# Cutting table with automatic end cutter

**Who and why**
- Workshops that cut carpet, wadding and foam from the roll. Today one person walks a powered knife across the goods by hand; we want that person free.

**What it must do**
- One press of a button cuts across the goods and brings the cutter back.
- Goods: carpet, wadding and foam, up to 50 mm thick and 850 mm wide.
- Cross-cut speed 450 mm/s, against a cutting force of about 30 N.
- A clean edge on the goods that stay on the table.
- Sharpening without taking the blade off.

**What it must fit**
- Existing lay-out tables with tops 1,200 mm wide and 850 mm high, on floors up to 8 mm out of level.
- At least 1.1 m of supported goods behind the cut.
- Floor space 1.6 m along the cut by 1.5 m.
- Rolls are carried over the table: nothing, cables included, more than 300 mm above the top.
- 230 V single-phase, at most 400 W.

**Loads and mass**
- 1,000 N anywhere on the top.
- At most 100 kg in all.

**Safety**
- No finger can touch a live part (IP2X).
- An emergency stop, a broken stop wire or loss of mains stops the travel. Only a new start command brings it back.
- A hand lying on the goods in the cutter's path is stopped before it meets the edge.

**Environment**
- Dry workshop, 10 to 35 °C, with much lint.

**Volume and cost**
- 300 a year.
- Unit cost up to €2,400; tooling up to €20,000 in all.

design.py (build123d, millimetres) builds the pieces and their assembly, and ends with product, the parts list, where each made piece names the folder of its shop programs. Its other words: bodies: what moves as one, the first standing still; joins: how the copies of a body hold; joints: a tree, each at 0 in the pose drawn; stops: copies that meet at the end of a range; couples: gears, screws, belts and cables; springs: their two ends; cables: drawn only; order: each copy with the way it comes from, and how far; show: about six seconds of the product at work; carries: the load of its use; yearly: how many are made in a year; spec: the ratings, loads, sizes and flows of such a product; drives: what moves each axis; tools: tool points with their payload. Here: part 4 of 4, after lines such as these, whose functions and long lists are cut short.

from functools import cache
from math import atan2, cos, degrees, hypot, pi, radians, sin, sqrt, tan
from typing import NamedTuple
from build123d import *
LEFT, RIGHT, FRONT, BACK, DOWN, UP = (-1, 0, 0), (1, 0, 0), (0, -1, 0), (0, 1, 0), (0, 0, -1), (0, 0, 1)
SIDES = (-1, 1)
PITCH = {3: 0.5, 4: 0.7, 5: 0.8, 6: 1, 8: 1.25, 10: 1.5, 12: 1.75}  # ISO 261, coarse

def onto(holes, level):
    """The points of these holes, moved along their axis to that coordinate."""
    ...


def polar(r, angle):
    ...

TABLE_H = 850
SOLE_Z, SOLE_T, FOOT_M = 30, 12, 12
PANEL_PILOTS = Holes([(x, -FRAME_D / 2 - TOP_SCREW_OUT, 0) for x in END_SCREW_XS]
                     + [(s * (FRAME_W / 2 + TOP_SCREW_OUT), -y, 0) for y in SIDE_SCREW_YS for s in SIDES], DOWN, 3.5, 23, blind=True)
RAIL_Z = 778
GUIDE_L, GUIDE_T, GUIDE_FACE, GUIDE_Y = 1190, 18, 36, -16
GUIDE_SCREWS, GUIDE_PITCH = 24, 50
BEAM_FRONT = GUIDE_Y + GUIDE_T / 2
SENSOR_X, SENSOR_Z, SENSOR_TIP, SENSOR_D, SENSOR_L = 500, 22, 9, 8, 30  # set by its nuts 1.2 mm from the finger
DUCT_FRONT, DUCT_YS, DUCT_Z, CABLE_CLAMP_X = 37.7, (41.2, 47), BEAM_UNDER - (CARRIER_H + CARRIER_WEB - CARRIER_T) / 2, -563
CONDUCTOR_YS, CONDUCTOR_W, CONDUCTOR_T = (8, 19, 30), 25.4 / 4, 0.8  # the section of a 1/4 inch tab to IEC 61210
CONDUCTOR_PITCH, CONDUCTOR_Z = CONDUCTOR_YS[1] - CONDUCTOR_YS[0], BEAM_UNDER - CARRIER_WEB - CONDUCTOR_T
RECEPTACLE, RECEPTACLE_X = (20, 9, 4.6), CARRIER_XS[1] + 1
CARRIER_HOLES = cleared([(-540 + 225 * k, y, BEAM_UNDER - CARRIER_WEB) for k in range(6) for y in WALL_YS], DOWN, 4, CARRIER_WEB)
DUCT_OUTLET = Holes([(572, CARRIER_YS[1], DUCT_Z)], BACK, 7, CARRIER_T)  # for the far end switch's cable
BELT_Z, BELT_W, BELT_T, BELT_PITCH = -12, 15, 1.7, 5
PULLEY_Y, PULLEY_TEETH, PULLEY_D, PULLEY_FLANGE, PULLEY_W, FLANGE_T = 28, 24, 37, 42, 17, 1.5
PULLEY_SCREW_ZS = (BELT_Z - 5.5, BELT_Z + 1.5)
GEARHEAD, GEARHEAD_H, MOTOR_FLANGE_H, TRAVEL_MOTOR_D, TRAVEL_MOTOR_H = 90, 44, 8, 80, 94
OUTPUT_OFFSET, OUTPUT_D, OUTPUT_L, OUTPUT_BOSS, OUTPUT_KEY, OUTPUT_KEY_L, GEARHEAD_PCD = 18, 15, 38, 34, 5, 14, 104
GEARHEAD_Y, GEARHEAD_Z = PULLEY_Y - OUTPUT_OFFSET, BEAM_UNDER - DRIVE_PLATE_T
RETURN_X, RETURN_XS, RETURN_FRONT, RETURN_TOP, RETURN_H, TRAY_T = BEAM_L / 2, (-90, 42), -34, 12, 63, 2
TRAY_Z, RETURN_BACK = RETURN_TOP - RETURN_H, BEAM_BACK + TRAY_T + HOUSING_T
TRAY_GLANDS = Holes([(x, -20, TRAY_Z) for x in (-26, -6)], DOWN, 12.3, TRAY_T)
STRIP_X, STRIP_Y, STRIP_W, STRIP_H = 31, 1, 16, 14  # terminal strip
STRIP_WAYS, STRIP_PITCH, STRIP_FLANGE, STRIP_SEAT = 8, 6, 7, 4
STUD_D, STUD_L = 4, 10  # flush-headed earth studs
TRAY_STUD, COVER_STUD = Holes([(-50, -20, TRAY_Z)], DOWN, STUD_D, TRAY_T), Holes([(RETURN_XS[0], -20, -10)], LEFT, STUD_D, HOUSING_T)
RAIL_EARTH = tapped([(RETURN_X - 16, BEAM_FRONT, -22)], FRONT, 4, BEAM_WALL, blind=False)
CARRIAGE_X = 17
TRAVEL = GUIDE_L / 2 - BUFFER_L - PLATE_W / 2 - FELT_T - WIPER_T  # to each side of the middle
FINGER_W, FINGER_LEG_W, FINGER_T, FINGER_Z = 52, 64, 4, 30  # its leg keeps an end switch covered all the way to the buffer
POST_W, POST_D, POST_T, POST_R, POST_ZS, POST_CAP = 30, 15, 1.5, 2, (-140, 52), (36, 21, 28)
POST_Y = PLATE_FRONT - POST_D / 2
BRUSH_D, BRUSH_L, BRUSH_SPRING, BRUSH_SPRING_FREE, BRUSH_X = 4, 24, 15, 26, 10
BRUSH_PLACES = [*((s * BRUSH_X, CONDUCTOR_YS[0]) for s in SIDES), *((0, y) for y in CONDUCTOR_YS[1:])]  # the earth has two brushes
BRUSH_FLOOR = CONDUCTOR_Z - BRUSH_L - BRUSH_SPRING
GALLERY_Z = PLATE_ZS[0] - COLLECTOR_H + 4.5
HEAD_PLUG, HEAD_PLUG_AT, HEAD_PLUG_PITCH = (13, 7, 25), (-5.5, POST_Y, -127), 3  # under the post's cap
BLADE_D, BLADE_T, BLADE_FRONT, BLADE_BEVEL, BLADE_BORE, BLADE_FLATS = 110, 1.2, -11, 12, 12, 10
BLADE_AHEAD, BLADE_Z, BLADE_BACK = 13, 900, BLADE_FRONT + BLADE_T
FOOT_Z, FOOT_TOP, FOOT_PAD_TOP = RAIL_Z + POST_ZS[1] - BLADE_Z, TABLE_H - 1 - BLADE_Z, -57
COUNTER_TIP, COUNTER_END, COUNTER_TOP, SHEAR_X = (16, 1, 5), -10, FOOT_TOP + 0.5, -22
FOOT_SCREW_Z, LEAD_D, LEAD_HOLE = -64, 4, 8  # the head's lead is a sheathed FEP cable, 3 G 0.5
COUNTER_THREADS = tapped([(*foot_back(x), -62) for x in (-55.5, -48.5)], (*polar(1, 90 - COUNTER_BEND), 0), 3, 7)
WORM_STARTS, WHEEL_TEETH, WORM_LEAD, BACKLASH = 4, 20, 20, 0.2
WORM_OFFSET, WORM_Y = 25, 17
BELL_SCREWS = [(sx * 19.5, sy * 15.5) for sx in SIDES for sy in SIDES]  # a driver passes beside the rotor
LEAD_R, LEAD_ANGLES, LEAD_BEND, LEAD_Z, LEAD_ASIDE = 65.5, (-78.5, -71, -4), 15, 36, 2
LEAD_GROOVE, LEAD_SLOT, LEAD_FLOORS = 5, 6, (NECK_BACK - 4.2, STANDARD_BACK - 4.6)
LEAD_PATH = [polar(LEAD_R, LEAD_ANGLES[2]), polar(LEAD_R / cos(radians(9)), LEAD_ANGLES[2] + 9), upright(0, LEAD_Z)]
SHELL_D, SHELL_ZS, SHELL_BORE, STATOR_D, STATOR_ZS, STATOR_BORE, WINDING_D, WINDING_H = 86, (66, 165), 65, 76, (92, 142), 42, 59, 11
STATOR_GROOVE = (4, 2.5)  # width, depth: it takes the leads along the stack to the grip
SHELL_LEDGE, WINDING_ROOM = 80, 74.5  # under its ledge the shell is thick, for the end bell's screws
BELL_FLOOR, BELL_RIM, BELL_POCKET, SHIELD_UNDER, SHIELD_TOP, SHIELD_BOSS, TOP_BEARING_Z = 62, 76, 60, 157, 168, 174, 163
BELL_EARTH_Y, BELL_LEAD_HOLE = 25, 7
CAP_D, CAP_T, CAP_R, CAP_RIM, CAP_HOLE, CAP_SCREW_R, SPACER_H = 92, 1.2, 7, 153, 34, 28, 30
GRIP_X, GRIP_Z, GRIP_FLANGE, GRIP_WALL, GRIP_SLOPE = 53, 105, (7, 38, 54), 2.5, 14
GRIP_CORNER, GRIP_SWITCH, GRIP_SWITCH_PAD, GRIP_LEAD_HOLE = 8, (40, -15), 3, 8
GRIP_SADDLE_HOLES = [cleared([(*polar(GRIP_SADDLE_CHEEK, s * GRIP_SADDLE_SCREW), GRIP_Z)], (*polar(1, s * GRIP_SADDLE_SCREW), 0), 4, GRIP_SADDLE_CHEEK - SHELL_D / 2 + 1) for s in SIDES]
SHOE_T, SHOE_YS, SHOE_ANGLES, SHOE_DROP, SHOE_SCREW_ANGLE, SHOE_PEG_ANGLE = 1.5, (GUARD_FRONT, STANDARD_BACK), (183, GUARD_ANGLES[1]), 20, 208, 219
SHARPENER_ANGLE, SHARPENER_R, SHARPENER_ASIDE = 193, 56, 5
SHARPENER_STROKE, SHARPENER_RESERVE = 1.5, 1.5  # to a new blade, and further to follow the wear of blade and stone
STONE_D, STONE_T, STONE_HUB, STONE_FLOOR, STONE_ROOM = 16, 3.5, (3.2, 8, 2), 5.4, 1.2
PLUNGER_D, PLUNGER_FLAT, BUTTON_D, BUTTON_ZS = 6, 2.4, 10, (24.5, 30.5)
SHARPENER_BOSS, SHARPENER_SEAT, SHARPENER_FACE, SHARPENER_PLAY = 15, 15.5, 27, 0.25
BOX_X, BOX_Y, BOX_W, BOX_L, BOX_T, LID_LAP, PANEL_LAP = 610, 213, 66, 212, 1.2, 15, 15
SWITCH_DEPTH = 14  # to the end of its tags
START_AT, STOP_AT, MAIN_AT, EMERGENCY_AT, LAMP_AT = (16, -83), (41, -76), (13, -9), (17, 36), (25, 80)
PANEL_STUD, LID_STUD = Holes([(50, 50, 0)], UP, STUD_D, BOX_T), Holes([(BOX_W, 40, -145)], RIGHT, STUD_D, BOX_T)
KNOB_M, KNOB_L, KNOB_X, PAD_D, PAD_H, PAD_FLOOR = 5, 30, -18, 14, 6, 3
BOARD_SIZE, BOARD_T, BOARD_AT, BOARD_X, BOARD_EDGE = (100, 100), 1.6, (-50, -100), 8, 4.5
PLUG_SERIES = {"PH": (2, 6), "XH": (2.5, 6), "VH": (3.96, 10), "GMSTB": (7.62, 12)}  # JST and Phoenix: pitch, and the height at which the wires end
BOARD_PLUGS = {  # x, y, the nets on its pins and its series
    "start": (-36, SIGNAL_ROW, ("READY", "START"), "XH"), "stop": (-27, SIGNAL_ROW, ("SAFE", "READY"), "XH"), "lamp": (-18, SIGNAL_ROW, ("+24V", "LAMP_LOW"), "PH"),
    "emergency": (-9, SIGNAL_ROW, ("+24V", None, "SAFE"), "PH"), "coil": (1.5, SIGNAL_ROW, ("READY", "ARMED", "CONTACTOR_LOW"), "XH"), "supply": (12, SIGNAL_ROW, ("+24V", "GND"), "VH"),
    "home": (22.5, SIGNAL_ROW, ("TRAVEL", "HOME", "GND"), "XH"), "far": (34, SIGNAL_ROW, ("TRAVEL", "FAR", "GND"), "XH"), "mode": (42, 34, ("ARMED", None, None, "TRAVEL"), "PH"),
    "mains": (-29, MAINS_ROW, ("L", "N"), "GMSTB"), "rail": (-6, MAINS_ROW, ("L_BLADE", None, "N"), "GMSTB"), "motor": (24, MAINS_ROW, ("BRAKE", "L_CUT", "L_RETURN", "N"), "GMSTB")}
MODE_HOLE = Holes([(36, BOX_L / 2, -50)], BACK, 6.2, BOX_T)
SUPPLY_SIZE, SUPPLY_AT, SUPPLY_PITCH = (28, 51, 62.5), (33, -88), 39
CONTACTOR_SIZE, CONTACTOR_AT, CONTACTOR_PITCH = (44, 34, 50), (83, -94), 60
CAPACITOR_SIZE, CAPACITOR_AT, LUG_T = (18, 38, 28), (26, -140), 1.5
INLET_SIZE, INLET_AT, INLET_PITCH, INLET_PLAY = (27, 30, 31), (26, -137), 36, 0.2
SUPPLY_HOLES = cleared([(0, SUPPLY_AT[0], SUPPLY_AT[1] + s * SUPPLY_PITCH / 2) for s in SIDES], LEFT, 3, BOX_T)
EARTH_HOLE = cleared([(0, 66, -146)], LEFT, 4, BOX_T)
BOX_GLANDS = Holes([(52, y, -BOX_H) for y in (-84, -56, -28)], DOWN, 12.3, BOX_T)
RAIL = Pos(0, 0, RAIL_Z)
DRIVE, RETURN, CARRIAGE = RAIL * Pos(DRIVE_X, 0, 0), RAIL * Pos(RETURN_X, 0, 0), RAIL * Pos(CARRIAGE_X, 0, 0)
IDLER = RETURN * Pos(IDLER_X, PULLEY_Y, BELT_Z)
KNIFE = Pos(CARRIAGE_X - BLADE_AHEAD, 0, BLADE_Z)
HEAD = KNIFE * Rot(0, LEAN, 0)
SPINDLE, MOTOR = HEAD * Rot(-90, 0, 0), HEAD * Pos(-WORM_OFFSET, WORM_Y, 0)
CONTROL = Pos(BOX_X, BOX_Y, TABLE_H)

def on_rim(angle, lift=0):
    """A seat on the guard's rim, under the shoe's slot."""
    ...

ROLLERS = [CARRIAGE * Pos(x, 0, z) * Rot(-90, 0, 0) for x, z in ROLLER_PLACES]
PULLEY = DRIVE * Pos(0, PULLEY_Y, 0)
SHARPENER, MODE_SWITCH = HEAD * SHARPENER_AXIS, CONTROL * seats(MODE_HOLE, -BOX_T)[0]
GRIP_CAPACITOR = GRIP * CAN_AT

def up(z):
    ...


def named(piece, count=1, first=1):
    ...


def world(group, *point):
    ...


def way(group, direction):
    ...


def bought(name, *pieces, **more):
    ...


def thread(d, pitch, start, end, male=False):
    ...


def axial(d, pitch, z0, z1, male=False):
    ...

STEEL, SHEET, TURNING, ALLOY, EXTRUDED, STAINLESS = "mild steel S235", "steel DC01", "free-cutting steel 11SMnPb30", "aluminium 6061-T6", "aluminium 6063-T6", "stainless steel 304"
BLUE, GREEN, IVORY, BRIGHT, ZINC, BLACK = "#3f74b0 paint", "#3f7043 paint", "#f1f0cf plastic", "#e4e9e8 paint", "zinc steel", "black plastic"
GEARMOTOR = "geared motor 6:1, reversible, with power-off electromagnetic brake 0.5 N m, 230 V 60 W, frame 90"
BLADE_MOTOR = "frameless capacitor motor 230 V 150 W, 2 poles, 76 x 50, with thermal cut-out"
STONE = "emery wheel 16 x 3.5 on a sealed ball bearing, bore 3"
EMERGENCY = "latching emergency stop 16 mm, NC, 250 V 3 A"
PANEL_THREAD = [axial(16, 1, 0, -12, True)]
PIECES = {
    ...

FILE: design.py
    **bought("nylon cable clamp, 6 to 10 mm", "Cable clamp", finish=BLACK, material="PA6"),
    **bought("insulating cable bush, 7 mm", "Bell bush", finish=BLACK, material="PA6"), **bought("insulating cable bush, 8 mm", "Grip bush", finish=BLACK, material="PA6"),
    **bought("insulating cable bush, 18 mm", "Post bush", finish=BLACK, material="PA6"),
    **bought("INSERT M4x6", "Grip insert"), **bought("INSERT M3x5", "Shoe insert", "Rim cover insert"), **bought("STANDOFF M3x8", "Board standoff"), **bought("ORING 35x1.5", "Cover ring"),
    **bought("BEARING 608", "Idler bearing inner", "Idler bearing outer", "Top bearing inner", "Top bearing outer"),
    **bought("BEARING 6000", "Spindle bearing inner", "Spindle bearing outer"), **bought("BEARING 6001", "Thrust bearing inner", "Thrust bearing outer"),
    **bought("GLAND M12", "Tray gland", "Box gland", finish=BLACK),
    **bought("all-insulated toggle switch 250 V 5 A, bush M6x0.75", "Head switch", "Main switch", "Mode switch", finish="#c9ced2 plastic", grams=5, threads=[axial(6, 0.75, 0, 7, True)]),
    **bought("switch nut M6x0.75", "Switch nut", finish="#c9ced2 plastic", material="PA6", threads=[axial(6, 0.75, 0, 2)]),
    **{piece: {"bought": "self-clinching stud M4 x 10, flush head", "finish": finish, "material": STEEL, "threads": [axial(STUD_D, PITCH[STUD_D], -1, -STUD_L, True)]}
       for piece, finish in (("Housing stud", GREEN), ("Panel stud", BRIGHT), ("Lid stud", BLUE))},
    **bought("gland lock nut M12x1.5", "Tray gland nut", "Box gland nut", finish=BLACK, material="PA6", threads=[axial(12, 1.5, 0, 4)]),
    **bought("levelling foot 50, M12 x 50", "Levelling foot", finish=ZINC, material=STEEL, grams=95, threads=[axial(FOOT_M, PITCH[FOOT_M], 14, 64, True)]),
    **bought("rubber buffer 10 x 10, stud M4", "Buffer", finish="black rubber", material="rubber NR", threads=[axial(4, PITCH[4], 0, -6, True)]),
    **bought("inductive proximity switch M8, 2 mm, PNP NC, 24 V 200 mA", "End switch", finish="blackened steel", grams=12, threads=[axial(SENSOR_D, 1, 0, SENSOR_L, True)]),
    **bought("sensor nut M8x1", "End switch nut", finish="blackened steel", material=STEEL, threads=[axial(SENSOR_D, 1, 0, 3)]),
    **bought(GEARMOTOR, "Travel motor", finish="black paint", grams=2600), **bought(GEARMOTOR, "Gearhead", finish="#a3a9b8 paint", grams=1100), **bought(GEARMOTOR, "Gearhead shaft", finish="steel", grams=80),
    **bought("parallel key DIN 6885 A 5x5x14", "Pulley key", finish="steel", material="steel C45"), **bought("parallel key DIN 6885 A 3x3x10", "Wheel key", finish="steel", material="steel C45"),
    **bought("timing pulley 24-5M-15, bore 15 with keyway", "Drive pulley", finish="aluminium", material=ALLOY,
             threads=[thread(4, PITCH[4], (-PULLEY_D / 2 + 2.2, 0, z), (-OUTPUT_D / 2 - 2.3, 0, z)) for z in PULLEY_SCREW_ZS]),
    **bought("timing belt HTD 5M-15, steel cord, 2730 long", "Belt", finish="black rubber", material="TPU", grams=170),
    **bought("terminal strip with end flanges, 8 ways, 6 mm pitch, 400 V 10 A", "Terminal strip", finish="white plastic", material="PA6", grams=20),
    **bought("fully insulated push-on receptacle 6.3 x 0.8, IEC 61210", "Feed receptacle", finish="#c5403a plastic", grams=1),
    **bought("grooved track roller bearing SG20, 6 x 24 x 11, sealed", "Roller inner", "Roller", finish="steel", material="bearing steel 100Cr6"),
    **bought("copper-graphite brush 4 x 24 with pigtail, 5 A", "Brush", finish="copper", material="copper", grams=2),
    **bought("spacer sleeve 3.2 x 5 x 3", "Wiper spacer", finish=ZINC, material=STEEL),
    **bought("keyed plug and socket, 3 poles, 3 mm pitch, 250 V 5 A", "Head plug", finish=BLACK, material="PA6", grams=3),
    **bought("tube ferrule 30 x 15", "Post cap", finish="black rubber", material="rubber NR"),
    **bought("shaft seal DIN 3760 A 12x22x5", "Shaft seal", finish="black rubber", material="rubber NBR"),
    **bought(STONE, "Stone", finish="#b9a58c plastic", grams=2), **bought(STONE, "Stone hub", finish="steel"),
    **bought("knurled thumb screw DIN 464 M3x6", "Shoe screw", finish="stainless steel", material=STAINLESS, threads=[axial(3, PITCH[3], 0, -6, True)]),
    **bought("ground carbide strip 16 x 5 x 1, grade K10", "Counter tip", finish="steel"),
    **bought("throated worm wheel, module 1.5, 20 teeth, for 4 starts at 25 mm centres, bore 10 with keyway", "Worm wheel", finish="bronze", material="phosphor bronze"),
    **bought("grease nipple DIN 71412 A M6", "Grease nipple", finish=ZINC, material=STEEL, threads=[axial(6, PITCH[6], 0, -5.5, True)]),
    **bought(BLADE_MOTOR, "Stator", finish="copper", grams=1150), **bought(BLADE_MOTOR, "Rotor", finish="steel", grams=400),
    **bought("wave spring washer 8 x 12, 1.6 high when free", "Preload washer", finish="steel", material="spring steel"),  # drawn flat
    **bought("hexagon spacer M3 x 30, male and female", "Cap spacer", finish=ZINC, material=STEEL, threads=[axial(3, PITCH[3], 0, -6, True), axial(3, PITCH[3], SPACER_H, SPACER_H - 10)]),
    **bought("motor capacitor 5 uF 450 V, 25 x 51", "Head capacitor", finish="white plastic", grams=30),
    **bought("motor capacitor 4 uF 450 V", "Travel capacitor", finish=BLACK, grams=30),
    **bought("knurled thrust screw M5 x 30, head 16", "Clamp knob", finish=BLACK, grams=10, threads=[axial(KNOB_M, PITCH[KNOB_M], 0, PAD_H - PAD_FLOOR - KNOB_L, True)]),
    **bought("thrust pad 14 for M5", "Clamp pad", finish=BLACK, material="acetal (POM)"),
    **bought("power supply 230 V to 24 V 15 W", "Power supply", finish=ZINC, grams=130, threads=[thread(3, PITCH[3], (BOX_T, y, z), (BOX_T + 6, y, z)) for _, y, z in SUPPLY_HOLES.points]),
    **bought("contactor, 2 poles and a holding contact, 250 V 20 A, coil 24 V", "Contactor", finish=BLACK, grams=100),
    **bought("mains inlet IEC C14 with fuse drawer, T 5 A, 250 V", "Mains inlet", finish=BLACK, grams=20),
    **bought("push button 16 mm, square, green, NO, 24 V", "Start button", finish="#1d7a4f plastic", grams=9, threads=PANEL_THREAD),
    **bought("push button 16 mm, red, NC, 24 V", "Stop button", finish="#c5403a plastic", grams=9, threads=PANEL_THREAD),
    **bought(EMERGENCY, "Emergency stop", finish=BLACK, grams=14, threads=PANEL_THREAD), **bought(EMERGENCY, "Emergency stop head", finish="#e2552f plastic", grams=4),
    **bought("pilot lamp 16 mm, red, LED 24 V", "Lamp", finish="#a83a2c plastic", grams=8, threads=PANEL_THREAD),
    **bought("panel nut M16x1", "Button nut", finish=BLACK, material="PA6", threads=[axial(16, 1, 0, 3)]),
    **bought("carpet 8 mm, the goods being cut", "Carpet", finish="#4fbe3c felt", material="felt", grams=900, prop=True),
}

# The screws of carriage and head, the stone's screw and the pulley's set screws are set with medium thread locker
HEAD_SCREWS = [*named("Counter blade screw", 2), *named("Foot screw", 2), *named("Standard screw", 3), *named("Gear cover screw", 4), *named("Guard screw", 2), *named("End bell screw", 4),
               *named("Shell screw", 2), *named("Shield screw", 2), *named("Cap screw", 2), *named("Saddle screw", 2), *named("Grip screw", 2), *named("Post screw", 2), "Lead cover screw-1"]
BODIES = {
    "frame": [],
    "carriage": ["Carriage plate-1", *named("Roller bush", 2), *named("Eccentric bush", 2), *named("Roller inner", 4), *named("Roller pin", 4), *named("Roller nut", 4),
                 *named("Wiper", 2), *named("Wiper spacer", 4), *named("Wiper plate", 2), *named("Wiper screw", 4), "Belt finger-1", *named("Finger screw", 2), "Belt clamp-1", *named("Belt clamp screw", 4),
                 "Collector-1", *named("Collector screw", 2), *named("Brush spring", 4), *named("Brush", 4), "Post-1", "Post bush-1", "Head plug-1", "Post cap-1", "Post clamp-1", *named("Post clamp screw", 4),
                 "Foot-1", "Counter blade-1", "Counter tip-1", "Standard-1", "Lead cover-1", "Gear case-1", "Grease nipple-1", "Shaft seal-1", *named("Spindle bearing outer", 2), "Gear cover-1", "Cover ring-1",
                 "Guard-1", "Shoe insert-1", "Shoe screw-1", "Sharpener spring-1", "Rim cover-1", *named("Rim cover insert", 2), *named("Rim cover screw", 2),
                 "Thrust bearing outer-1", "End bell-1", "Stator-1", "Motor shell-1", "Top bearing outer-1", "Top shield-1", *named("Cap spacer", 2), "Fan cap-1", "Grille-1",
                 "Motor earth washer-1", "Motor earth screw-1", "Bell bush-1", "Grip bush-1", "Grip saddle-1", "Grip-1", *named("Grip insert", 2), "Head switch-1", "Switch nut-1", "Head capacitor-1", *HEAD_SCREWS],
    "spindle": ["Blade shaft-1", "Blade-1", "Blade nut-1", "Wheel key-1", "Worm wheel-1", *named("Spindle bearing inner", 2), "Circlip-1"],
    "rotor": ["Motor shaft-1", "Worm-1", "Worm pin-1", "Rotor-1", "Thrust bearing inner-1", "Top bearing inner-1", "Preload washer-1", "Fan-1", "Fan washer-1", "Fan screw-1"],
    "shoe": ["Guard shoe-1"],
    "plunger": ["Sharpener plunger-1", "Stone hub-1", "Stone screw-1"],
    "stone": ["Stone-1"],
    "pulley": ["Gearhead shaft-1", "Pulley key-1", "Drive pulley-1", *named("Pulley screw", 2)],
    "idler": ["Idler-1", *named("Idler bearing outer", 2)],
    **{f"roller {k}": [f"Roller-{k}"] for k in range(1, 5)},
}
JOINS = [
    *([f"End band-{k}", f"Table panel-{k}", "glue"] for k in (1, 2)), *([f"Side band-{k}", f"Table panel-{(k + 1) // 2}", "glue"] for k in range(1, 5)),
    # MIG welds
    *([f"End rail-{j}", f"Side rail-{k}", "weld"] for j in (1, 2) for k in (1, 2)), *(["Bearer-1", f"Side rail-{k}", "weld"] for k in (1, 2)),
    *([f"Hanger-{k}", other, "weld"] for k in range(1, 5) for other in (f"End rail-{(k + 1) // 2}", f"Side rail-{1 + k % 2}")),
    *([f"Leg-{k}", other, "weld"] for k in range(1, 5) for other in (f"Stretcher-{(k + 1) // 2}", f"Sole plate-{k}")),
    *([sleeve, f"{tube}-{k}", "weld"] for tube, first in (("Hanger", -1), ("Leg", 7)) for k in range(1, 5) for sleeve in named("Leg sleeve", 2, 2 * k + first)),
    *([shaft, "Guide-1", "crimp"] for shaft in named("Guide shaft", 2)),  # the shafts slide in and the guide's lips are rolled onto them; drawn as rolled
    *([strip, "Conductor carrier-1", "glue"] for strip in named("Conductor", 3)),  # at the feed end only, so that the carrier can grow with heat
    ["Carrier cap-1", "Conductor carrier-1", "glue"], *([f"Feed receptacle-{k}", f"Conductor-{k}", "press"] for k in (1, 2, 3)),
    *([f"Idler bearing outer-{k}", "Idler-1", "press"] for k in (1, 2)),
    ["Post cap-1", "Post-1", "press"],  # rubber, drawn as stretched
    ["Counter tip-1", "Counter blade-1", "solder"],  # silver-soldered by induction, which leaves the leaf hard
    ["Shaft seal-1", "Gear case-1", "press"], ["Spindle bearing outer-1", "Gear case-1", "press"],
    ["Worm pin-1", "Worm-1", "press"], ["Rotor-1", "Motor shaft-1", "press"], ["Thrust bearing inner-1", "Motor shaft-1", "press"], ["Top bearing outer-1", "Top shield-1", "press"],
    ["Bell bush-1", "End bell-1", "press"], ["Grip bush-1", "Grip saddle-1", "press"], ["Post bush-1", "Post-1", "press"],
    ["Grille-1", "Fan cap-1", "snap"], ["Head capacitor-1", "Grip-1", "glue"],
    ["Stator-1", "Motor shell-1", "press"], *([insert, "Grip-1", "press"] for insert in named("Grip insert", 2)), ["Shoe insert-1", "Guard-1", "press"], *([insert, "Guard-1", "press"] for insert in named("Rim cover insert", 2)),  # the shell is shrunk on and the knurled inserts are melted in
    *([standoff, "Box-1", "press"] for standoff in named("Board standoff", 4)),  # clinched
    ["Housing stud-1", "Return tray-1", "press"], ["Housing stud-2", "Return cover-1", "press"], ["Panel stud-1", "Box panel-1", "press"], ["Lid stud-1", "Box lid-1", "press"],  # clinched
    *([f"Clamp pad-{k}", f"Clamp knob-{k}", "press"] for k in (1, 2)),  # it snaps onto a ball and swivels
    ["Carpet-1", "Table panel-1", "rests"],
]


def hinge(name, on, moves, group, axis=UP):
    return {"name": name, "type": "hinge", "on": on, "moves": moves, "at": world(group, 0, 0, 0), "axis": way(group, axis)}


# What is set with a tool and screwed tight (the guard's two places, the post's height, eccentrics, belt tension) stands as fixed
JOINTS = [
    {"name": "travel", "type": "slide", "on": "frame", "moves": "carriage", "at": world(CARRIAGE, 0, GUIDE_Y, 0), "axis": list(RIGHT), "range": [-TRAVEL - CARRIAGE_X, TRAVEL - CARRIAGE_X]},
    hinge("blade", "carriage", "spindle", SPINDLE * up(WORM_Y), DOWN),
    hinge("blade rotor", "carriage", "rotor", MOTOR * up(STATOR_ZS[0])),
    hinge("drive pulley", "frame", "pulley", PULLEY * up(BELT_Z)),
    hinge("idler", "frame", "idler", IDLER),
    *(hinge(f"roller {k}", "carriage", f"roller {k}", axis * up(GUIDE_Y)) for k, axis in enumerate(ROLLERS, 1)),
    {"name": "sharpener", "type": "slide", "on": "carriage", "moves": "plunger", "at": world(SHARPENER, 0, 0, SHARPENER_SEAT), "axis": way(SHARPENER, DOWN), "range": [0, SHARPENER_STROKE]},
    hinge("stone", "plunger", "stone", SHARPENER * up(STONE_FLOOR - STONE_HUB[2] / 2)),
    {**hinge("guard shoe", "carriage", "shoe", HEAD * Pos(0, sum(SHOE_YS) / 2, 0), FRONT), "range": [0, SHOE_DROP], "holds_by": ["Shoe screw-1", "Guard shoe-1"]},
]


def cable(d, finish, body, *corners):
    """A cable from the first corner to the last, which rounds the others at 3.3 diameters or at what a fourth number says."""
    points = [Vector(*c[:3]) for c in corners]
    runs = [(b - a).normalized() for a, b in zip(points, points[1:])]
    through = [(points[0], runs[0])]
    for corner, here, before, after in zip(corners[1:], points[1:], runs, runs[1:]):
        reach = (corner[3] if len(corner) > 3 else 3.3 * d) * tan(radians(before.get_angle(after) / 2))
        through += [(here - before * reach, before), (here + after * reach, after)]
    through.append((points[-1], runs[-1]))
    kept = [step for k, step in enumerate(through) if k == 0 or (step[0] - through[k - 1][0]).length > 0.3]
    return {"d": d, "finish": finish, "through": [[body, [round(v, 2) for v in p], [round(v, 4) for v in run]] for p, run in kept]}


def within(group, *corners):
    return [(*world(group, *c[:3]), *c[3:]) for c in corners]


def plug(name, height, net=None):
    """Above a socket of the board, or above the pin that carries this net, in the box's axes."""
    x, y, nets, series = BOARD_PLUGS[name]
    pitch, top = PLUG_SERIES[series]
    shift = pitch * (nets.index(net) - (len(nets) - 1) / 2) if net else 0
    return BOARD_X + BOARD_T + max(height, top), BOARD_AT[0] + x + shift, BOARD_AT[1] + y


def box_wire(d, finish, *corners):
    return cable(d, finish, "frame", *within(CONTROL, *corners))


def to_panel(name, place, height, level):
    """A pair of wires from the board to a button or lamp."""
    return [box_wire(1.4, finish, plug(name, 0, net), plug(name, height, net), (*plug(name, height, net)[:2], level), (place[0], place[1] + 4 * s, level), (place[0], place[1] + 4 * s, -32))
            for s, net, finish in zip(SIDES, filter(None, BOARD_PLUGS[name][2]), ("red plastic", "grey plastic"))]


def to_return_end(k, name, sag, arch, way_y):
    """From the board, out of the box, down in a loop, up into the return housing and on to its terminal strip."""
    (x, y, _), (gx, gy, _) = BOX_GLANDS.points[k + 1], TRAY_GLANDS.points[k]
    return cable(6, "black rubber", "frame", *within(CONTROL, plug(name, 0), (x, y, plug(name, 0)[2], 18), (x, y, sag - TABLE_H, 60)),
                 *within(RETURN, (gx, gy, sag - RAIL_Z, 60), (gx, gy, arch, 18), (STRIP_X, way_y, arch, 18), (STRIP_X, way_y, STRIP_TOP)))


def from_end_switch(name, side, *way_along):
    """From the switch along the rail, down in a loop and up into the box; the two cables share a gland with a two-hole seal."""
    x, y, _ = BOX_GLANDS.points[0]
    return cable(3, "black rubber", "frame", *within(RAIL, (side * SENSOR_X, SENSOR_TIP + SENSOR_L, SENSOR_Z), (side * SENSOR_X, 52, SENSOR_Z), (side * 590, 52, SENSOR_Z), *way_along, (*way_along[-1][:2], -145, 25)),
                 *within(CONTROL, (x, y - 1.5 * side, -217, 25), (x, y - 1.5 * side, -115), (40, *plug(name, 0)[1:]), plug(name, 0)))


def strip_way(k):
    """From the front: travel motor (cut, return, brake, neutral), earth twice, and the rail's neutral and live."""
    return STRIP_Y + (k - (STRIP_WAYS - 1) / 2) * STRIP_PITCH


def plug_pin(k):
    return HEAD_PLUG_AT[0] + (k - 1) * HEAD_PLUG_PITCH


def brush_core(x, y):
    """From a brush through the collector and down the post to the plug."""
    k = CONDUCTOR_YS.index(y)
    aside, level = x / BRUSH_X, GALLERY_Z + (0.8, -0.8, -1.5)[k]
    across = [(x, y, GALLERY_Z - 1.2, 4.5), (aside, y, GALLERY_Z - 1.2, 4.5), (aside, y - 12, level)] if x else [(x, y, GALLERY_Z - 1.5)]
    return cable(1.5, CORES[k], "carriage", *within(CARRIAGE, (x, y, BRUSH_FLOOR + BRUSH_SPRING), *across, (aside, POST_Y, level),
                                                    (plug_pin(k), POST_Y, GALLERY_Z - 15), (plug_pin(k), POST_Y, HEAD_PLUG_AT[2] + HEAD_PLUG[2])))


def plug_core(k):
    """From the plug to the end of the lead's sheath, beside it in the post."""
    beside, turn_z = SHEATH_IN_POST[0] + 1.2 * (1 - k), POST_ZS[0] + 3 + 1.6 * k
    return cable(1.5, CORES[k], "carriage", *within(CARRIAGE, (plug_pin(k), POST_Y, HEAD_PLUG_AT[2]), (plug_pin(k), POST_Y, turn_z), (beside, POST_Y, turn_z), (beside, *SHEATH_IN_POST[1:])))


def head_lead():
    """Up the post, and through the foot, the standard and the gear case into the motor."""
    def in_groove(place, floor, bend=3 * LEAD_D):
        return place[0], floor + LEAD_D / 2 + 0.1, place[1], bend

    deep, shallow = LEAD_FLOORS
    return cable(LEAD_D, "black plastic", "carriage", *within(CARRIAGE, SHEATH_IN_POST, (*SHEATH_IN_POST[:2], -40), (0, POST_Y, 10)),
                 *within(KNIFE, (BLADE_AHEAD, POST_Y - LEAD_SLACK, FOOT_SCREW_Z + LEAD_SLACK, 3 * LEAD_D), in_groove(polar(LEAD_R, LEAD_ANGLES[0]), deep),
                         *(in_groove(polar(LEAD_R + 0.5, angle), deep, 40) for angle in (-63, -49, -35)), in_groove(polar(LEAD_R + 0.4, -16.5), deep), in_groove(polar(LEAD_R + 0.2, -8.5), shallow),
                         in_groove(LEAD_PATH[1], shallow, LEAD_BEND), in_groove(LEAD_PATH[2], shallow)),
                 *within(MOTOR, (WORM_OFFSET, LEAD_ASIDE + LEAD_SLACK, LEAD_Z - LEAD_SLACK, 3 * LEAD_D), SHEATH_IN_MOTOR))


def motor_core(k, rise, *ending):
    """From the end of the lead's sheath up to that height, and on."""
    x, y, z = SHEATH_IN_MOTOR
    return cable(1.5, CORES[k], "carriage", *within(MOTOR, (x, y + 1 - k, z), (x, y + 1 - k, rise), *ending))


EARTH = "#9bc53d plastic"
CORES = (EARTH, "blue plastic", "brown plastic")
SHEATH_IN_POST, SHEATH_IN_MOTOR, LEAD_SLACK = (9, POST_Y, -115), (WORM_OFFSET, LEAD_ASIDE, BELL_FLOOR + 5), 1.2  # in a corner the lead lies to the outside
STRIP_EDGE, STRIP_TOP, FEED_Z = STRIP_X - STRIP_W / 2, TRAY_Z + TRAY_T + STRIP_H, CONDUCTOR_Z + CONDUCTOR_T / 2
CORE_R = 0.8  # the room that a core takes
NOTCH, GRIP_IN = STATOR_D / 2 - STATOR_GROOVE[1] + CORE_R, GRIP_X + 10
SWITCH_TAGS = (GRIP_X + GRIP_SWITCH[0] - 5, GRIP_Z + GRIP_SWITCH[1] + 13)
SUPPLY_TOP, CONTACTOR_TOP = BOX_T + SUPPLY_SIZE[0], BOX_T + CONTACTOR_SIZE[0]
LID_EARTH, PANEL_EARTH, TRAY_EARTH = LID_STUD.points[0][1:], PANEL_STUD.points[0][:2], (*TRAY_STUD.points[0][:2], TRAY_Z + TRAY_T + 3.2)
INLET_BACK, EARTH_AT = BOX_L / 2 - INLET_SIZE[1], (BOX_T + 6.4, *EARTH_HOLE.points[0][1:])
MODE_TAGS = onto(MODE_HOLE, BOX_L / 2 - BOX_T - SWITCH_DEPTH)[0]

#   230 V, 5 A, from the fused inlet through the main switch: the 24 V supply, and the contactor's two poles.
#   24 V, 0.6 A, from the power supply: the board (5 V, 20 mA by its own regulator), relay and contactor coils, lamp and end switches.
#   Stop circuit, wired without the controller: 24 V, emergency stop, stop button, then the start button or the contactor's holding contact, to every coil.
#     Either stop, or a broken wire, takes the mains off both motors and overrides start; only a new press of start brings it back.
#   Blade motor, 1.1 A (3 A at start): relay K1, rail cable 3 G 0.75, terminal strip, conductors, brushes, plug, sheathed lead 3 G 0.5, grip switch; its capacitor is in the grip.
#   Travel motor, 0.7 A (1.5 A at start): relay K2 (cut) or K3 (return), which is fed through K2's break contact; drive cable 4 x 0.5, terminal strip,
#     motor cable 5 G 0.5 in the duct; its capacitor is in the box. It is never reversed while it runs, and each mains output has an RC snubber.
#   Brake, 230 V 50 mA: lifted by the second pole of K2 or K3, through the same cables. Every stop and a loss of mains apply it alike: the motor runs on by 2 to 3 turns, 40 to 60 mm.
#   End switches, 60 mm before the buffers: each feeds the coil of the relay that drives toward it, and an input. Each has a sheathed cable of its own
#     to the board, the far one through the duct; no cable or terminal holds both 24 V and mains. A stroke that takes over 4 s drops the contactor.
#   Mode switch: at "sharpen" it takes the supply off both end switches, so K2 and K3 can't close, the brake stays on, and start runs the blade alone.
#   Start and stop buttons, mode switch, lamp: a pair of wires each to the board.
#   Earth, which passes neither the board nor its plugs: from the inlet to a stud each in box, panel and lid; from the box's stud by the rail cable to the strip;
#     from there to the beam, the tray, its cover, the travel motor and the first conductor; by two brushes to the end bell.
CABLES = [
    box_wire(2, "brown plastic", (INLET_AT[0] + 7, INLET_BACK, INLET_AT[1] + 8), (INLET_AT[0] + 7, 62, INLET_AT[1] + 8), (40, 62, -48), (MAIN_AT[0], MAIN_AT[1] + 4, -44), (MAIN_AT[0], MAIN_AT[1] + 4, -BOX_T - SWITCH_DEPTH)),
    box_wire(2, "brown plastic", (MAIN_AT[0], MAIN_AT[1] - 4, -BOX_T - SWITCH_DEPTH), (MAIN_AT[0], MAIN_AT[1] - 4, -36), (57, 20, -36), (57, 75, -76), (CONTACTOR_TOP, 75, -76)),
    box_wire(2, "blue plastic", (INLET_AT[0] + 7, INLET_BACK, INLET_AT[1] - 8), (INLET_AT[0] + 7, 64, INLET_AT[1] - 8), (60, 64, INLET_AT[1] - 8), (60, 91, -76), (CONTACTOR_TOP, 91, -76)),
    box_wire(2, EARTH, (INLET_AT[0] - 6, INLET_BACK, EARTH_AT[2]), (INLET_AT[0] - 6, EARTH_AT[1], EARTH_AT[2]), (EARTH_AT[0] + 4.4, *EARTH_AT[1:])),
    box_wire(2, EARTH, (EARTH_AT[0] - 1.6, EARTH_AT[1] - 2, EARTH_AT[2] + 3), (14, 58, -128), (34, 50, -124), (58, 30, -140), (58, -40, -140), (*BOX_GLANDS.points[1][:2], -143)),
    box_wire(2, EARTH, (EARTH_AT[0] - 1.6, EARTH_AT[1] - 2, EARTH_AT[2] - 3), (24, 55, -153), (50, 55, -153), (50, 0, -153), (61.5, 0, -140), (61.5, LID_EARTH[0] - 3, LID_EARTH[1])),
    box_wire(2, EARTH, (EARTH_AT[0] - 1.6, EARTH_AT[1], EARTH_AT[2] + 3.5), (20, 62, -128), (PANEL_EARTH[0], 60, -124), (PANEL_EARTH[0], 60, -30), (*PANEL_EARTH, -22), (*PANEL_EARTH, -STUD_L)),
    box_wire(3, "grey plastic", (CONTACTOR_TOP, 78, -84), (56, 78, -84), (56, 45, -64), (SUPPLY_TOP, 45, -64)),
    box_wire(3, "grey plastic", (CONTACTOR_TOP, 83, -112), (58, 83, -112), (58, *plug("mains", 0)[1:2], -102), plug("mains", 28), plug("mains", 0)),
    box_wire(2.4, "grey plastic", (SUPPLY_TOP, 20, -64), (44, 20, -64), plug("supply", 34), plug("supply", 0)),
    box_wire(3, "grey plastic", (CONTACTOR_TOP, 83, -96), (56, 83, -96), plug("coil", 42), plug("coil", 0)),
    *(box_wire(2, "white plastic", (BOX_T + CAPACITOR_SIZE[0], 16, CAPACITOR_AT[1] + s), (42 - s, 16, CAPACITOR_AT[1] + s), plug("motor", 32 - s, net), plug("motor", 0, net)) for s, net in ((-4, "L_CUT"), (4, "L_RETURN"))),
    *to_panel("start", START_AT, 26, -43), *to_panel("stop", STOP_AT, 16, -43), *to_panel("lamp", LAMP_AT, 22, -40), *to_panel("emergency", EMERGENCY_AT, 16, -47),
    *(box_wire(1.4, "grey plastic", plug("mode", 0, net), plug("mode", 26 + s, net), (MODE_TAGS[0] + s, 10, MODE_TAGS[2] - 3), (MODE_TAGS[0] + s, 80, MODE_TAGS[2]), (MODE_TAGS[0] + s, *MODE_TAGS[1:]))
      for s, net in ((4, "ARMED"), (-4, "TRAVEL"))),
    to_return_end(0, "rail", 540, -2, strip_way(3)), to_return_end(1, "motor", 510, -12, strip_way(1)),
    from_end_switch("home", 1, (590, 85, SENSOR_Z)),
    from_end_switch("far", -1, (-590, 74, SENSOR_Z), (-590, 74, DUCT_Z), (-590, DUCT_YS[1], DUCT_Z), *((DUCT_OUTLET.points[0][0] + 3, y, DUCT_Z) for y in (DUCT_YS[1], 85))),
    cable(6, "black rubber", "frame", *within(DRIVE, (0, GEARHEAD_Y + TRAVEL_MOTOR_D / 2, -112), (0, 74, -112, 18), (60, 74, -100, 18), (62, DUCT_YS[0], DUCT_Z, 18)),
          *within(RETURN, (-60, DUCT_YS[0], DUCT_Z, 18), (-25, DUCT_YS[0], -45, 18), (-5, strip_way(2), -45, 18), (STRIP_EDGE, strip_way(2), -45))),
    *(cable(2, finish, "frame", *within(RETURN, (STRIP_EDGE, strip_way(5 + k), FEED_Z - 2), (10, strip_way(5 + k), FEED_Z - 2), (-40, y, FEED_Z), (RECEPTACLE_X + RECEPTACLE[0] - RETURN_X, y, FEED_Z)))
      for k, (y, finish) in enumerate(zip(CONDUCTOR_YS, CORES))),
    cable(2, EARTH, "frame", *within(RETURN, (STRIP_X, strip_way(4), STRIP_TOP), (STRIP_X, strip_way(4), RAIL_EARTH.points[0][2]), (8, BEAM_FRONT - 3, RAIL_EARTH.points[0][2])),
          world(RAIL, RAIL_EARTH.points[0][0] + 3, BEAM_FRONT - 1.2, RAIL_EARTH.points[0][2])),
    cable(2, EARTH, "frame", *within(RETURN, (STRIP_EDGE, strip_way(4), FEED_Z - 2), (10, strip_way(4), FEED_Z - 2), (-20, -4, FEED_Z - 2), (TRAY_EARTH[0], -4, TRAY_EARTH[2]), (TRAY_EARTH[0], TRAY_EARTH[1] + 3.5, TRAY_EARTH[2]))),
    cable(2, EARTH, "frame", *within(RETURN, (TRAY_EARTH[0] - 3.5, *TRAY_EARTH[1:]), (-78, *TRAY_EARTH[1:]), (-78, TRAY_EARTH[1], -28), (-45, TRAY_EARTH[1], -28), onto(COVER_STUD, -45)[0], onto(COVER_STUD, RETURN_XS[0] + STUD_L)[0])),
    *(brush_core(x, y) for x, y in BRUSH_PLACES), *(plug_core(k) for k in range(3)), head_lead(),

    motor_core(0, BELL_FLOOR + 11, (BELL_SCREWS[-1][0] - 4, BELL_SCREWS[-1][1] + 3, BELL_FLOOR + 11), (0, BELL_EARTH_Y, BELL_FLOOR + 11), (0, BELL_EARTH_Y, BELL_FLOOR + 3)),
    motor_core(1, STATOR_ZS[0] - WINDING_H),
    motor_core(2, BELL_RIM - 1, (NOTCH, 1, SHELL_LEDGE + 6), (NOTCH, 1, GRIP_Z - CORE_R), (GRIP_IN, 1, GRIP_Z - CORE_R), (SWITCH_TAGS[0], 0, SWITCH_TAGS[1])),
    cable(1.5, "brown plastic", "carriage", *within(MOTOR, (SWITCH_TAGS[0], 0, SWITCH_TAGS[1] - 2), (GRIP_IN, -1, GRIP_Z - CORE_R), (NOTCH, -1, GRIP_Z - CORE_R), (NOTCH, -1, STATOR_ZS[0] - 6), (WINDING_D / 2, -1, STATOR_ZS[0] - 6))),
    *(cable(1.5, "white plastic", "carriage", world(GRIP_CAPACITOR, -4, s * 3, 0), *within(MOTOR, (GRIP_X + 36, s * 3, GRIP_Z + 10), (GRIP_IN, s, GRIP_Z + CORE_R), (NOTCH, s, GRIP_Z + CORE_R),
                                                                                      (NOTCH, s, STATOR_ZS[1] + 6), (WINDING_D / 2, s, STATOR_ZS[1] + 6))) for s in SIDES),
]


def put(what, side=None, travel=40, **more):
    return {"put": [what] if isinstance(what, str) else list(what), **({"from": list(side), "travel": travel} if side else {}), **more}


def group(name, *steps):
    return {"group": name, "steps": list(steps)}


def moved(direction, distance):
    return [v * distance for v in direction]


def earthed(stud, side, nuts, first):
    """A stud is pressed in from outside, and its two nuts go on from inside."""
    return put(stud, side), *(put(name, moved(side, -1)) for name in named(nuts, 2, first))


def each(piece, sides, travel=40):
    """Copies that come each from a side of its own."""
    return [put(f"{piece}-{k}", side, travel) for k, side in enumerate(sides, 1)]


OUTWARD = [LEFT, RIGHT] * 2
HEAD_UP, HEAD_DOWN, HEAD_AFT, HEAD_FORE = (way(HEAD, d) for d in (UP, DOWN, RIGHT, LEFT))
SHARPENER_OUT, SHARPENER_IN, SHOE_OUT = way(SHARPENER, UP), way(SHARPENER, DOWN), way(HEAD * on_rim(SHOE_SCREW_ANGLE), UP)
TABLE_STEPS = [
    group("top frame", put("End rail-1"), put("Side rail-1", RIGHT), put("Side rail-2", LEFT), put("End rail-2", BACK), put("Bearer-1", DOWN, 60), put(named("Hanger", 4), DOWN, 60),
          *(put(named("Leg sleeve", 2, 2 * k - 1), OUTWARD[k - 1], 60) for k in range(1, 5))),
    put("@top frame"),
    *(step for k in (1, 2) for step in (
        group(f"leg frame {k}", put(f"Stretcher-{k}"), put(f"Leg-{2 * k - 1}", LEFT), put(f"Leg-{2 * k}", RIGHT), put(named("Sole plate", 2, 2 * k - 1), DOWN),
              put(named("Leg sleeve", 2, 4 * k + 5), LEFT, 60), put(named("Leg sleeve", 2, 4 * k + 7), RIGHT, 60)), put(f"@leg frame {k}", DOWN, 250))),
    *(step for k in range(1, 5) for step in (
        put(named("Leg washer", 2, 2 * k - 1), OUTWARD[k - 1]), put(named("Leg bolt", 2, 2 * k - 1), OUTWARD[k - 1], 115),
        put(named("Leg washer", 2, 2 * k + 7), OUTWARD[k % 4]), put(named("Leg nut", 2, 2 * k - 1), OUTWARD[k % 4]),
        group(f"foot {k}", put(f"Levelling foot-{k}"), put(f"Foot nut-{k}", UP, 45)), put(f"@foot {k}", DOWN, 45))),
    *(step for k, end, sides in ((1, FRONT, (LEFT, RIGHT)), (2, BACK, (RIGHT, LEFT))) for step in (
        group(f"panel {k}", put(f"Table panel-{k}"), put(f"Side band-{2 * k - 1}", sides[0]), put(f"Side band-{2 * k}", sides[1]), put(f"End band-{k}", end)), put(f"@panel {k}", UP))),
    put(named("Panel screw", 2 * len(PANEL_PILOTS.points)), DOWN),
    put(named("Rail bracket", 3), FRONT, 80), put(named("Bracket washer", 6), FRONT), put(named("Bracket bolt", 6), FRONT), put(named("Bracket nut", 6), path=[moved(BACK, 20), moved(DOWN, 120), moved(FRONT, 200)]),
]
CARRIAGE_GROUP = group(
    "carriage", put("Carriage plate-1"), put(named("Roller bush", 2) + named("Eccentric bush", 2), BACK),
    *(put([f"Roller inner-{k}", f"Roller-{k}"], BACK) for k in range(1, 5)), put(named("Roller pin", 4), BACK), put(named("Roller nut", 4), FRONT),
    *each("Wiper", (LEFT, RIGHT)), *each("Wiper spacer", (LEFT, LEFT, RIGHT, RIGHT)), *each("Wiper plate", (LEFT, RIGHT)), *each("Wiper screw", (LEFT, LEFT, RIGHT, RIGHT)),
    group("collector", put("Collector-1"), put(named("Brush spring", 4), UP), put(named("Brush", 4), UP)), put("@collector", DOWN), put(named("Collector screw", 2), DOWN))
RAIL_GROUP = group(
    "rail", put("Beam-1"),
    group("guide", put("Guide-1"), put(named("Guide shaft", 2), RIGHT, GUIDE_L + 10)), put("@guide", FRONT), put(named("Guide screw", GUIDE_SCREWS), FRONT),
    group("conductor rail", put("Conductor carrier-1"), put(named("Conductor", 3), RIGHT, GUIDE_L), put("Carrier cap-1", LEFT)),
    put("@conductor rail", DOWN),
    put("Cable clamp-1", DOWN), put(named("Carrier screw", len(CARRIER_HOLES.points) + 1), DOWN),
    CARRIAGE_GROUP, put("@carriage", RIGHT, 760), put(named("Feed receptacle", 3), RIGHT),
    group("stop 1", put("End stop-1"), put(named("Buffer", 2), RIGHT)), group("stop 2", put("End stop-2"), put(named("Buffer", 2, 3), LEFT)),
    put("@stop 1", FRONT), put("@stop 2", FRONT), put(named("Stop screw", 4), FRONT),
    put("Drive plate-1", DOWN), put(named("Drive plate screw", 4), DOWN),
    group("gearmotor", put(["Gearhead-1", "Gearhead shaft-1", "Travel motor-1"]), put("Pulley key-1", LEFT)), put("@gearmotor", DOWN, 50), put(named("Gearmotor screw", 4), DOWN, 65),
    put("Drive pulley-1", UP), put(named("Pulley screw", 2), LEFT),
    group("tensioner", put("Tension slide-1"), put("Idler pin-1", UP),
          group("idler", put("Idler-1"), put(["Idler bearing inner-2", "Idler bearing outer-2"], DOWN), put(["Idler bearing inner-1", "Idler bearing outer-1"], DOWN)),
          put("@idler", UP), put("Idler washer-1", UP), put("Idler screw-1", UP)),
    put("@tensioner", UP), put(named("Slide washer", 2), UP), put(named("Slide screw", 2), UP),
    # The belt's ends are clamped on the bench; the slack loop is laid over the pulleys from above, and the finger is screwed on from the front
    group("belt", put("Belt finger-1"), put("Belt-1", in_place="threaded"), put("Belt clamp-1", BACK, 20), put(named("Belt clamp screw", 4), BACK)),
    put("@belt", UP, 60), put(named("Finger screw", 2), FRONT),
    group("jack", put("Jack plate-1"), put("Jack screw-1", RIGHT), put("Jack nut-1", LEFT)), put("@jack", RIGHT), put(named("Jack plate screw", 2), RIGHT),
    put("Lint cover-1", UP), put(named("Lint cover screw", 4), UP),
    *(step for k in (1, 2) for step in (
        group(f"end switch {k}", put(f"End switch-{k}"), put(f"End switch nut-{2 * k}", BACK), put(f"Switch bracket-{k}", FRONT), put(f"End switch nut-{2 * k - 1}", FRONT)), put(f"@end switch {k}", UP))),
    put(named("Switch bracket screw", 4), UP),
    group("tray", put("Return tray-1"), *earthed("Housing stud-1", DOWN, "Housing stud nut", 1), put("Terminal strip-1", UP), put(named("Strip screw", 2), UP), put(named("Strip nut", 2), DOWN),
          put(named("Tray gland", 2), DOWN), put(named("Tray gland nut", 2), UP)),
    put("Rail earth screw-1", FRONT), put("@tray", DOWN, 60), put(named("Tray screw", 2), BACK),
    group("return cover", put("Return cover-1"), *earthed("Housing stud-2", LEFT, "Housing stud nut", 3)), put("@return cover", UP, 70), put(named("Return cover screw", 2), BACK),
    put("Drive cover-1", UP, 70), *each("Drive cover screw", (LEFT, LEFT, BACK, BACK)))
HEAD_GROUP = group(
    "head", put("Gear case-1"), put("Grease nipple-1", BACK), put("Shaft seal-1", FRONT), put(["Spindle bearing inner-1", "Spindle bearing outer-1"], BACK), put("Blade shaft-1", FRONT),
    put("Wheel key-1", path=[moved(HEAD_AFT, 4), moved(BACK, 40)]), put("Worm wheel-1", BACK), put(["Spindle bearing inner-2", "Spindle bearing outer-2"], BACK),
    put("Circlip-1", BACK),
    group("gear cover", put("Gear cover-1"), put("Cover ring-1", FRONT)), put("@gear cover", BACK), put(named("Gear cover screw", 4), BACK),
    # Rotor and bearing are pressed onto the bare shaft, which stands on the press's anvil
    group("rotor", put("Motor shaft-1"), put("Rotor-1", HEAD_UP, 110), group("bell", put("End bell-1"), put("Bell bush-1", HEAD_UP)), put("@bell", HEAD_DOWN, 100),
          put(["Thrust bearing inner-1", "Thrust bearing outer-1"], HEAD_DOWN, 70), put("Worm-1", HEAD_DOWN, 60), put("Worm pin-1", FRONT)),
    put("@rotor", HEAD_UP, 80, lead=WORM_LEAD, at=world(MOTOR, 0, 0, 0)),
    put(named("End bell screw", 4), HEAD_UP, 90), put("Motor earth washer-1", HEAD_UP, 18), put("Motor earth screw-1", HEAD_UP, 90),
    group("stator", put("Motor shell-1"), put("Stator-1", HEAD_UP, 90)), put("@stator", HEAD_UP, 140), put(named("Shell screw", 2), HEAD_DOWN),
    put("Preload washer-1", HEAD_UP), group("shield", put("Top shield-1"), put(["Top bearing inner-1", "Top bearing outer-1"], HEAD_DOWN)), put("@shield", HEAD_UP, 50), *each("Shield screw", (FRONT, BACK)),
    put("Fan-1", HEAD_UP), put("Fan washer-1", HEAD_UP), put("Fan screw-1", HEAD_UP), put(named("Cap spacer", 2), HEAD_UP),
    group("cap", put("Fan cap-1"), put("Grille-1", HEAD_UP)), put("@cap", HEAD_UP, 55), put(named("Cap screw", 2), HEAD_UP),
    group("grip", put("Grip-1"), put(named("Grip insert", 2), HEAD_FORE), put("Head capacitor-1", way(GRIP_CAPACITOR, DOWN), 135),
          put("Head switch-1", path=[moved(HEAD_UP, 16.2), moved(HEAD_FORE, 60)]), put("Switch nut-1", HEAD_DOWN),
          group("saddle", put("Grip saddle-1"), put("Grip bush-1", HEAD_AFT)), put("@saddle", HEAD_FORE), put(named("Grip screw", 2), HEAD_FORE)),
    put("@grip", HEAD_AFT), *each("Saddle screw", [way(MOTOR, holes.out) for holes in GRIP_SADDLE_HOLES]),
    group("guard", put("Guard-1"), put("Shoe insert-1", SHOE_OUT), put(named("Rim cover insert", 2), FRONT), put("Guard shoe-1", SHOE_OUT), put("Shoe screw-1", SHOE_OUT),
          put(["Stone-1", "Stone hub-1"], path=[moved(SHARPENER_IN, 3.2), moved(way(HEAD * Rot(0, -SHARPENER_ANGLE, 0), LEFT), 40)]),
          put("Sharpener spring-1", SHARPENER_OUT), put("Sharpener plunger-1", SHARPENER_OUT), put("Stone screw-1", SHARPENER_IN)),
    put("@guard", FRONT), put(named("Guard screw", 2), FRONT),
    group("standard", put("Standard-1"), put("Lead cover-1", BACK), put("Lead cover screw-1", BACK)),  # the lead is laid into the open groove first
    put("@standard", FRONT), put(named("Standard screw", 3), FRONT), put("Blade-1", FRONT), put("Blade nut-1", FRONT), put("Rim cover-1", FRONT), put(named("Rim cover screw", 2), FRONT),
    group("foot", put("Foot-1"), group("counter blade", put("Counter blade-1"), put("Counter tip-1", BACK)), put("@counter blade", BACK), put(named("Counter blade screw", 2), COUNTER_THREADS.out),
          put("Post-1", DOWN), put(named("Post screw", 2), FRONT), put("Post bush-1", path=[moved(FRONT, 4), moved(DOWN, 90)])),
    put("@foot", FRONT), put(named("Foot screw", 2), BACK))
BOX_GROUP = group(
    "control box", put("Box-1"), put(named("Board standoff", 4), LEFT), put("Control board-1", RIGHT, 70), put(named("Board screw", 4), RIGHT, 70),
    put(["Power supply-1", "Contactor-1", "Travel capacitor-1"], RIGHT, 70), put(named("Supply screw", 2), LEFT), put(named("Lug screw", 3) + ["Earth stud-1"], LEFT), put(named("Lug nut", 3), RIGHT, 70),
    *each("Earth nut", (RIGHT, RIGHT), 70), put("Mains inlet-1", BACK), put(named("Inlet screw", 2), BACK), put(named("Inlet nut", 2), path=[moved(FRONT, 36), moved(RIGHT, 80)]),
    put("Mode switch-1", FRONT, 30), put("Switch nut-3", BACK), put(named("Box gland", 3), DOWN), put(named("Box gland nut", 3), UP, 12),
    put(named("Box strap", 2), LEFT), put(named("Strap screw", 4), LEFT), put(named("Strap nut", 4), RIGHT, 70), put(named("Clamp knob", 2), DOWN), put(named("Clamp pad", 2), path=[moved(UP, 5), moved(LEFT, 50)]),
    group("panel", put("Box panel-1"), *earthed("Panel stud-1", UP, "Box stud nut", 1),
          put(["Start button-1", "Stop button-1", "Lamp-1"], UP), put(["Emergency stop-1", "Emergency stop head-1"], UP), put(named("Button nut", 4), DOWN), put("Main switch-1", DOWN), put("Switch nut-2", UP)),
    put("@panel", UP), put(named("Box panel screw", 2), LEFT),
    group("lid", put("Box lid-1"), *earthed("Lid stud-1", RIGHT, "Box stud nut", 3)), put("@lid", RIGHT), *each("Box lid screw", (RIGHT, RIGHT, FRONT, FRONT, BACK, BACK)))

OVERRUN = 40  # the least by which the carriage runs on past an end switch
SWITCHED = SENSOR_X - FINGER_LEG_W / 2 + OVERRUN  # where the end switches stop the carriage
BLADE_TURN, SHOE_ON_CARPET, STONE_RATIO = 360, 12, 5  # the blade spins the stone so much faster, and still slides on it with 80% of its speed
product = {
    "name": "Automatic fabric end cutter on its table",
    "yearly": 300,
    "pieces": PIECES,
    "bodies": BODIES,
    "joins": JOINS,
    "joints": JOINTS,
    "stops": [{"joint": "travel", "at": s * TRAVEL - CARRIAGE_X, "between": [f"Wiper plate-{k}", f"Buffer-{2 * k}"]} for k, s in enumerate(SIDES, 1)]
    + [{"joint": "sharpener", "at": 0, "between": ["Stone hub-1", "Guard-1"]}, {"joint": "sharpener", "at": SHARPENER_STROKE, "between": ["Stone-1", "Blade-1"]},
       {"joint": "guard shoe", "at": 0, "between": ["Guard shoe-1", "Guard-1"]}, {"joint": "guard shoe", "at": SHOE_DROP, "between": ["Guard shoe-1", "Shoe screw-1"]}],
    "couples": [
        {"follows": "blade rotor", "drive": "blade", "ratio": WHEEL_TEETH / WORM_STARTS, "between": ["Worm-1", "Worm wheel-1"]},
        {"follows": "drive pulley", "drive": "travel", "ratio": 360 / (PULLEY_TEETH * BELT_PITCH), "between": ["Drive pulley-1", "Belt clamp-1"], "belt": "Belt-1"},
        {"follows": "idler", "drive": "drive pulley", "between": ["Idler-1", "Drive pulley-1"], "belt": "Belt-1"},
        *({"follows": f"roller {k}", "drive": "travel", "between": [f"Roller-{k}", f"Guide shaft-{(k + 1) // 2}"], "friction": True} for k in range(1, 5)),  # the lower two are pressed on by their eccentrics
    ],
    "springs": [{"copy": "Sharpener spring-1", "from": ["carriage", world(SHARPENER, 0, 0, SHARPENER_SEAT)], "to": ["plunger", world(SHARPENER, 0, 0, BUTTON_ZS[0])]}],
    # Travel: 0.42 N m x 6 x 0.81 at a pitch radius of 19.1 mm, 225 rpm. Blade: 0.45 N m x 5 x 0.8, 560 rpm
    "drives": [{"joint": "travel", "by": ["Gearhead-1", "Gearhead shaft-1"], "rated": 107, "peak": 130, "speed": 450, "brake": True},
               {"joint": "blade", "by": ["Stator-1", "Rotor-1"], "rated": 1.8, "peak": 3.2, "speed": 3360, "brake": False}],
    "tools": [{"on": "Foot-1", "at": world(KNIFE, SHEAR_X, BLADE_FRONT, FOOT_TOP), "payload_kg": 3}],
    "cables": CABLES,
    "order": [*TABLE_STEPS, RAIL_GROUP, put("@rail", FRONT, 120), put(named("Beam screw", 6), BACK),
              HEAD_GROUP, put("@head", FRONT, 120), put("Post clamp-1", FRONT), put(named("Post clamp screw", 4), FRONT), put("Head plug-1", DOWN, 50), put("Post cap-1", DOWN),
              BOX_GROUP, put("@control box", RIGHT, 70), put("Carpet-1", LEFT, 1300)],
    "show": [{"move": {"travel": SWITCHED - CARRIAGE_X, "guard shoe": SHOE_ON_CARPET}, "seconds": 1.2},
             {"move": {"blade": 2 * BLADE_TURN}, "seconds": 0.5},
             {"move": {"travel": -SWITCHED - CARRIAGE_X, "blade": 23 * BLADE_TURN}, "seconds": 2.3, "steady": True},
             {"move": {"blade": 24 * BLADE_TURN, "sharpener": SHARPENER_STROKE}, "seconds": 0.2},
             {"move": {"blade": 26 * BLADE_TURN, "stone": 2 * STONE_RATIO * BLADE_TURN}, "seconds": 0.4, "steady": True},
             {"move": {"blade": 27 * BLADE_TURN, "sharpener": 0}, "seconds": 0.2},
             {"move": {"travel": 0, "guard shoe": 0}, "seconds": 1.2}],
    "carries": [{"on": ["Table panel-1", "Table panel-2"], "newtons": 1000}],
    "spec": {"grams": 92000, "volts": 230, "watts": 400,
             "work": [{"drive": "travel", "by": "motor", "out": "travel", "travel": 2 * SWITCHED, "newtons": 30, "rated": 107}],
             "loads": [{"joint": "blade", "newton_metres": 1.8}, {"joint": "travel", "newtons": 107}]},
}
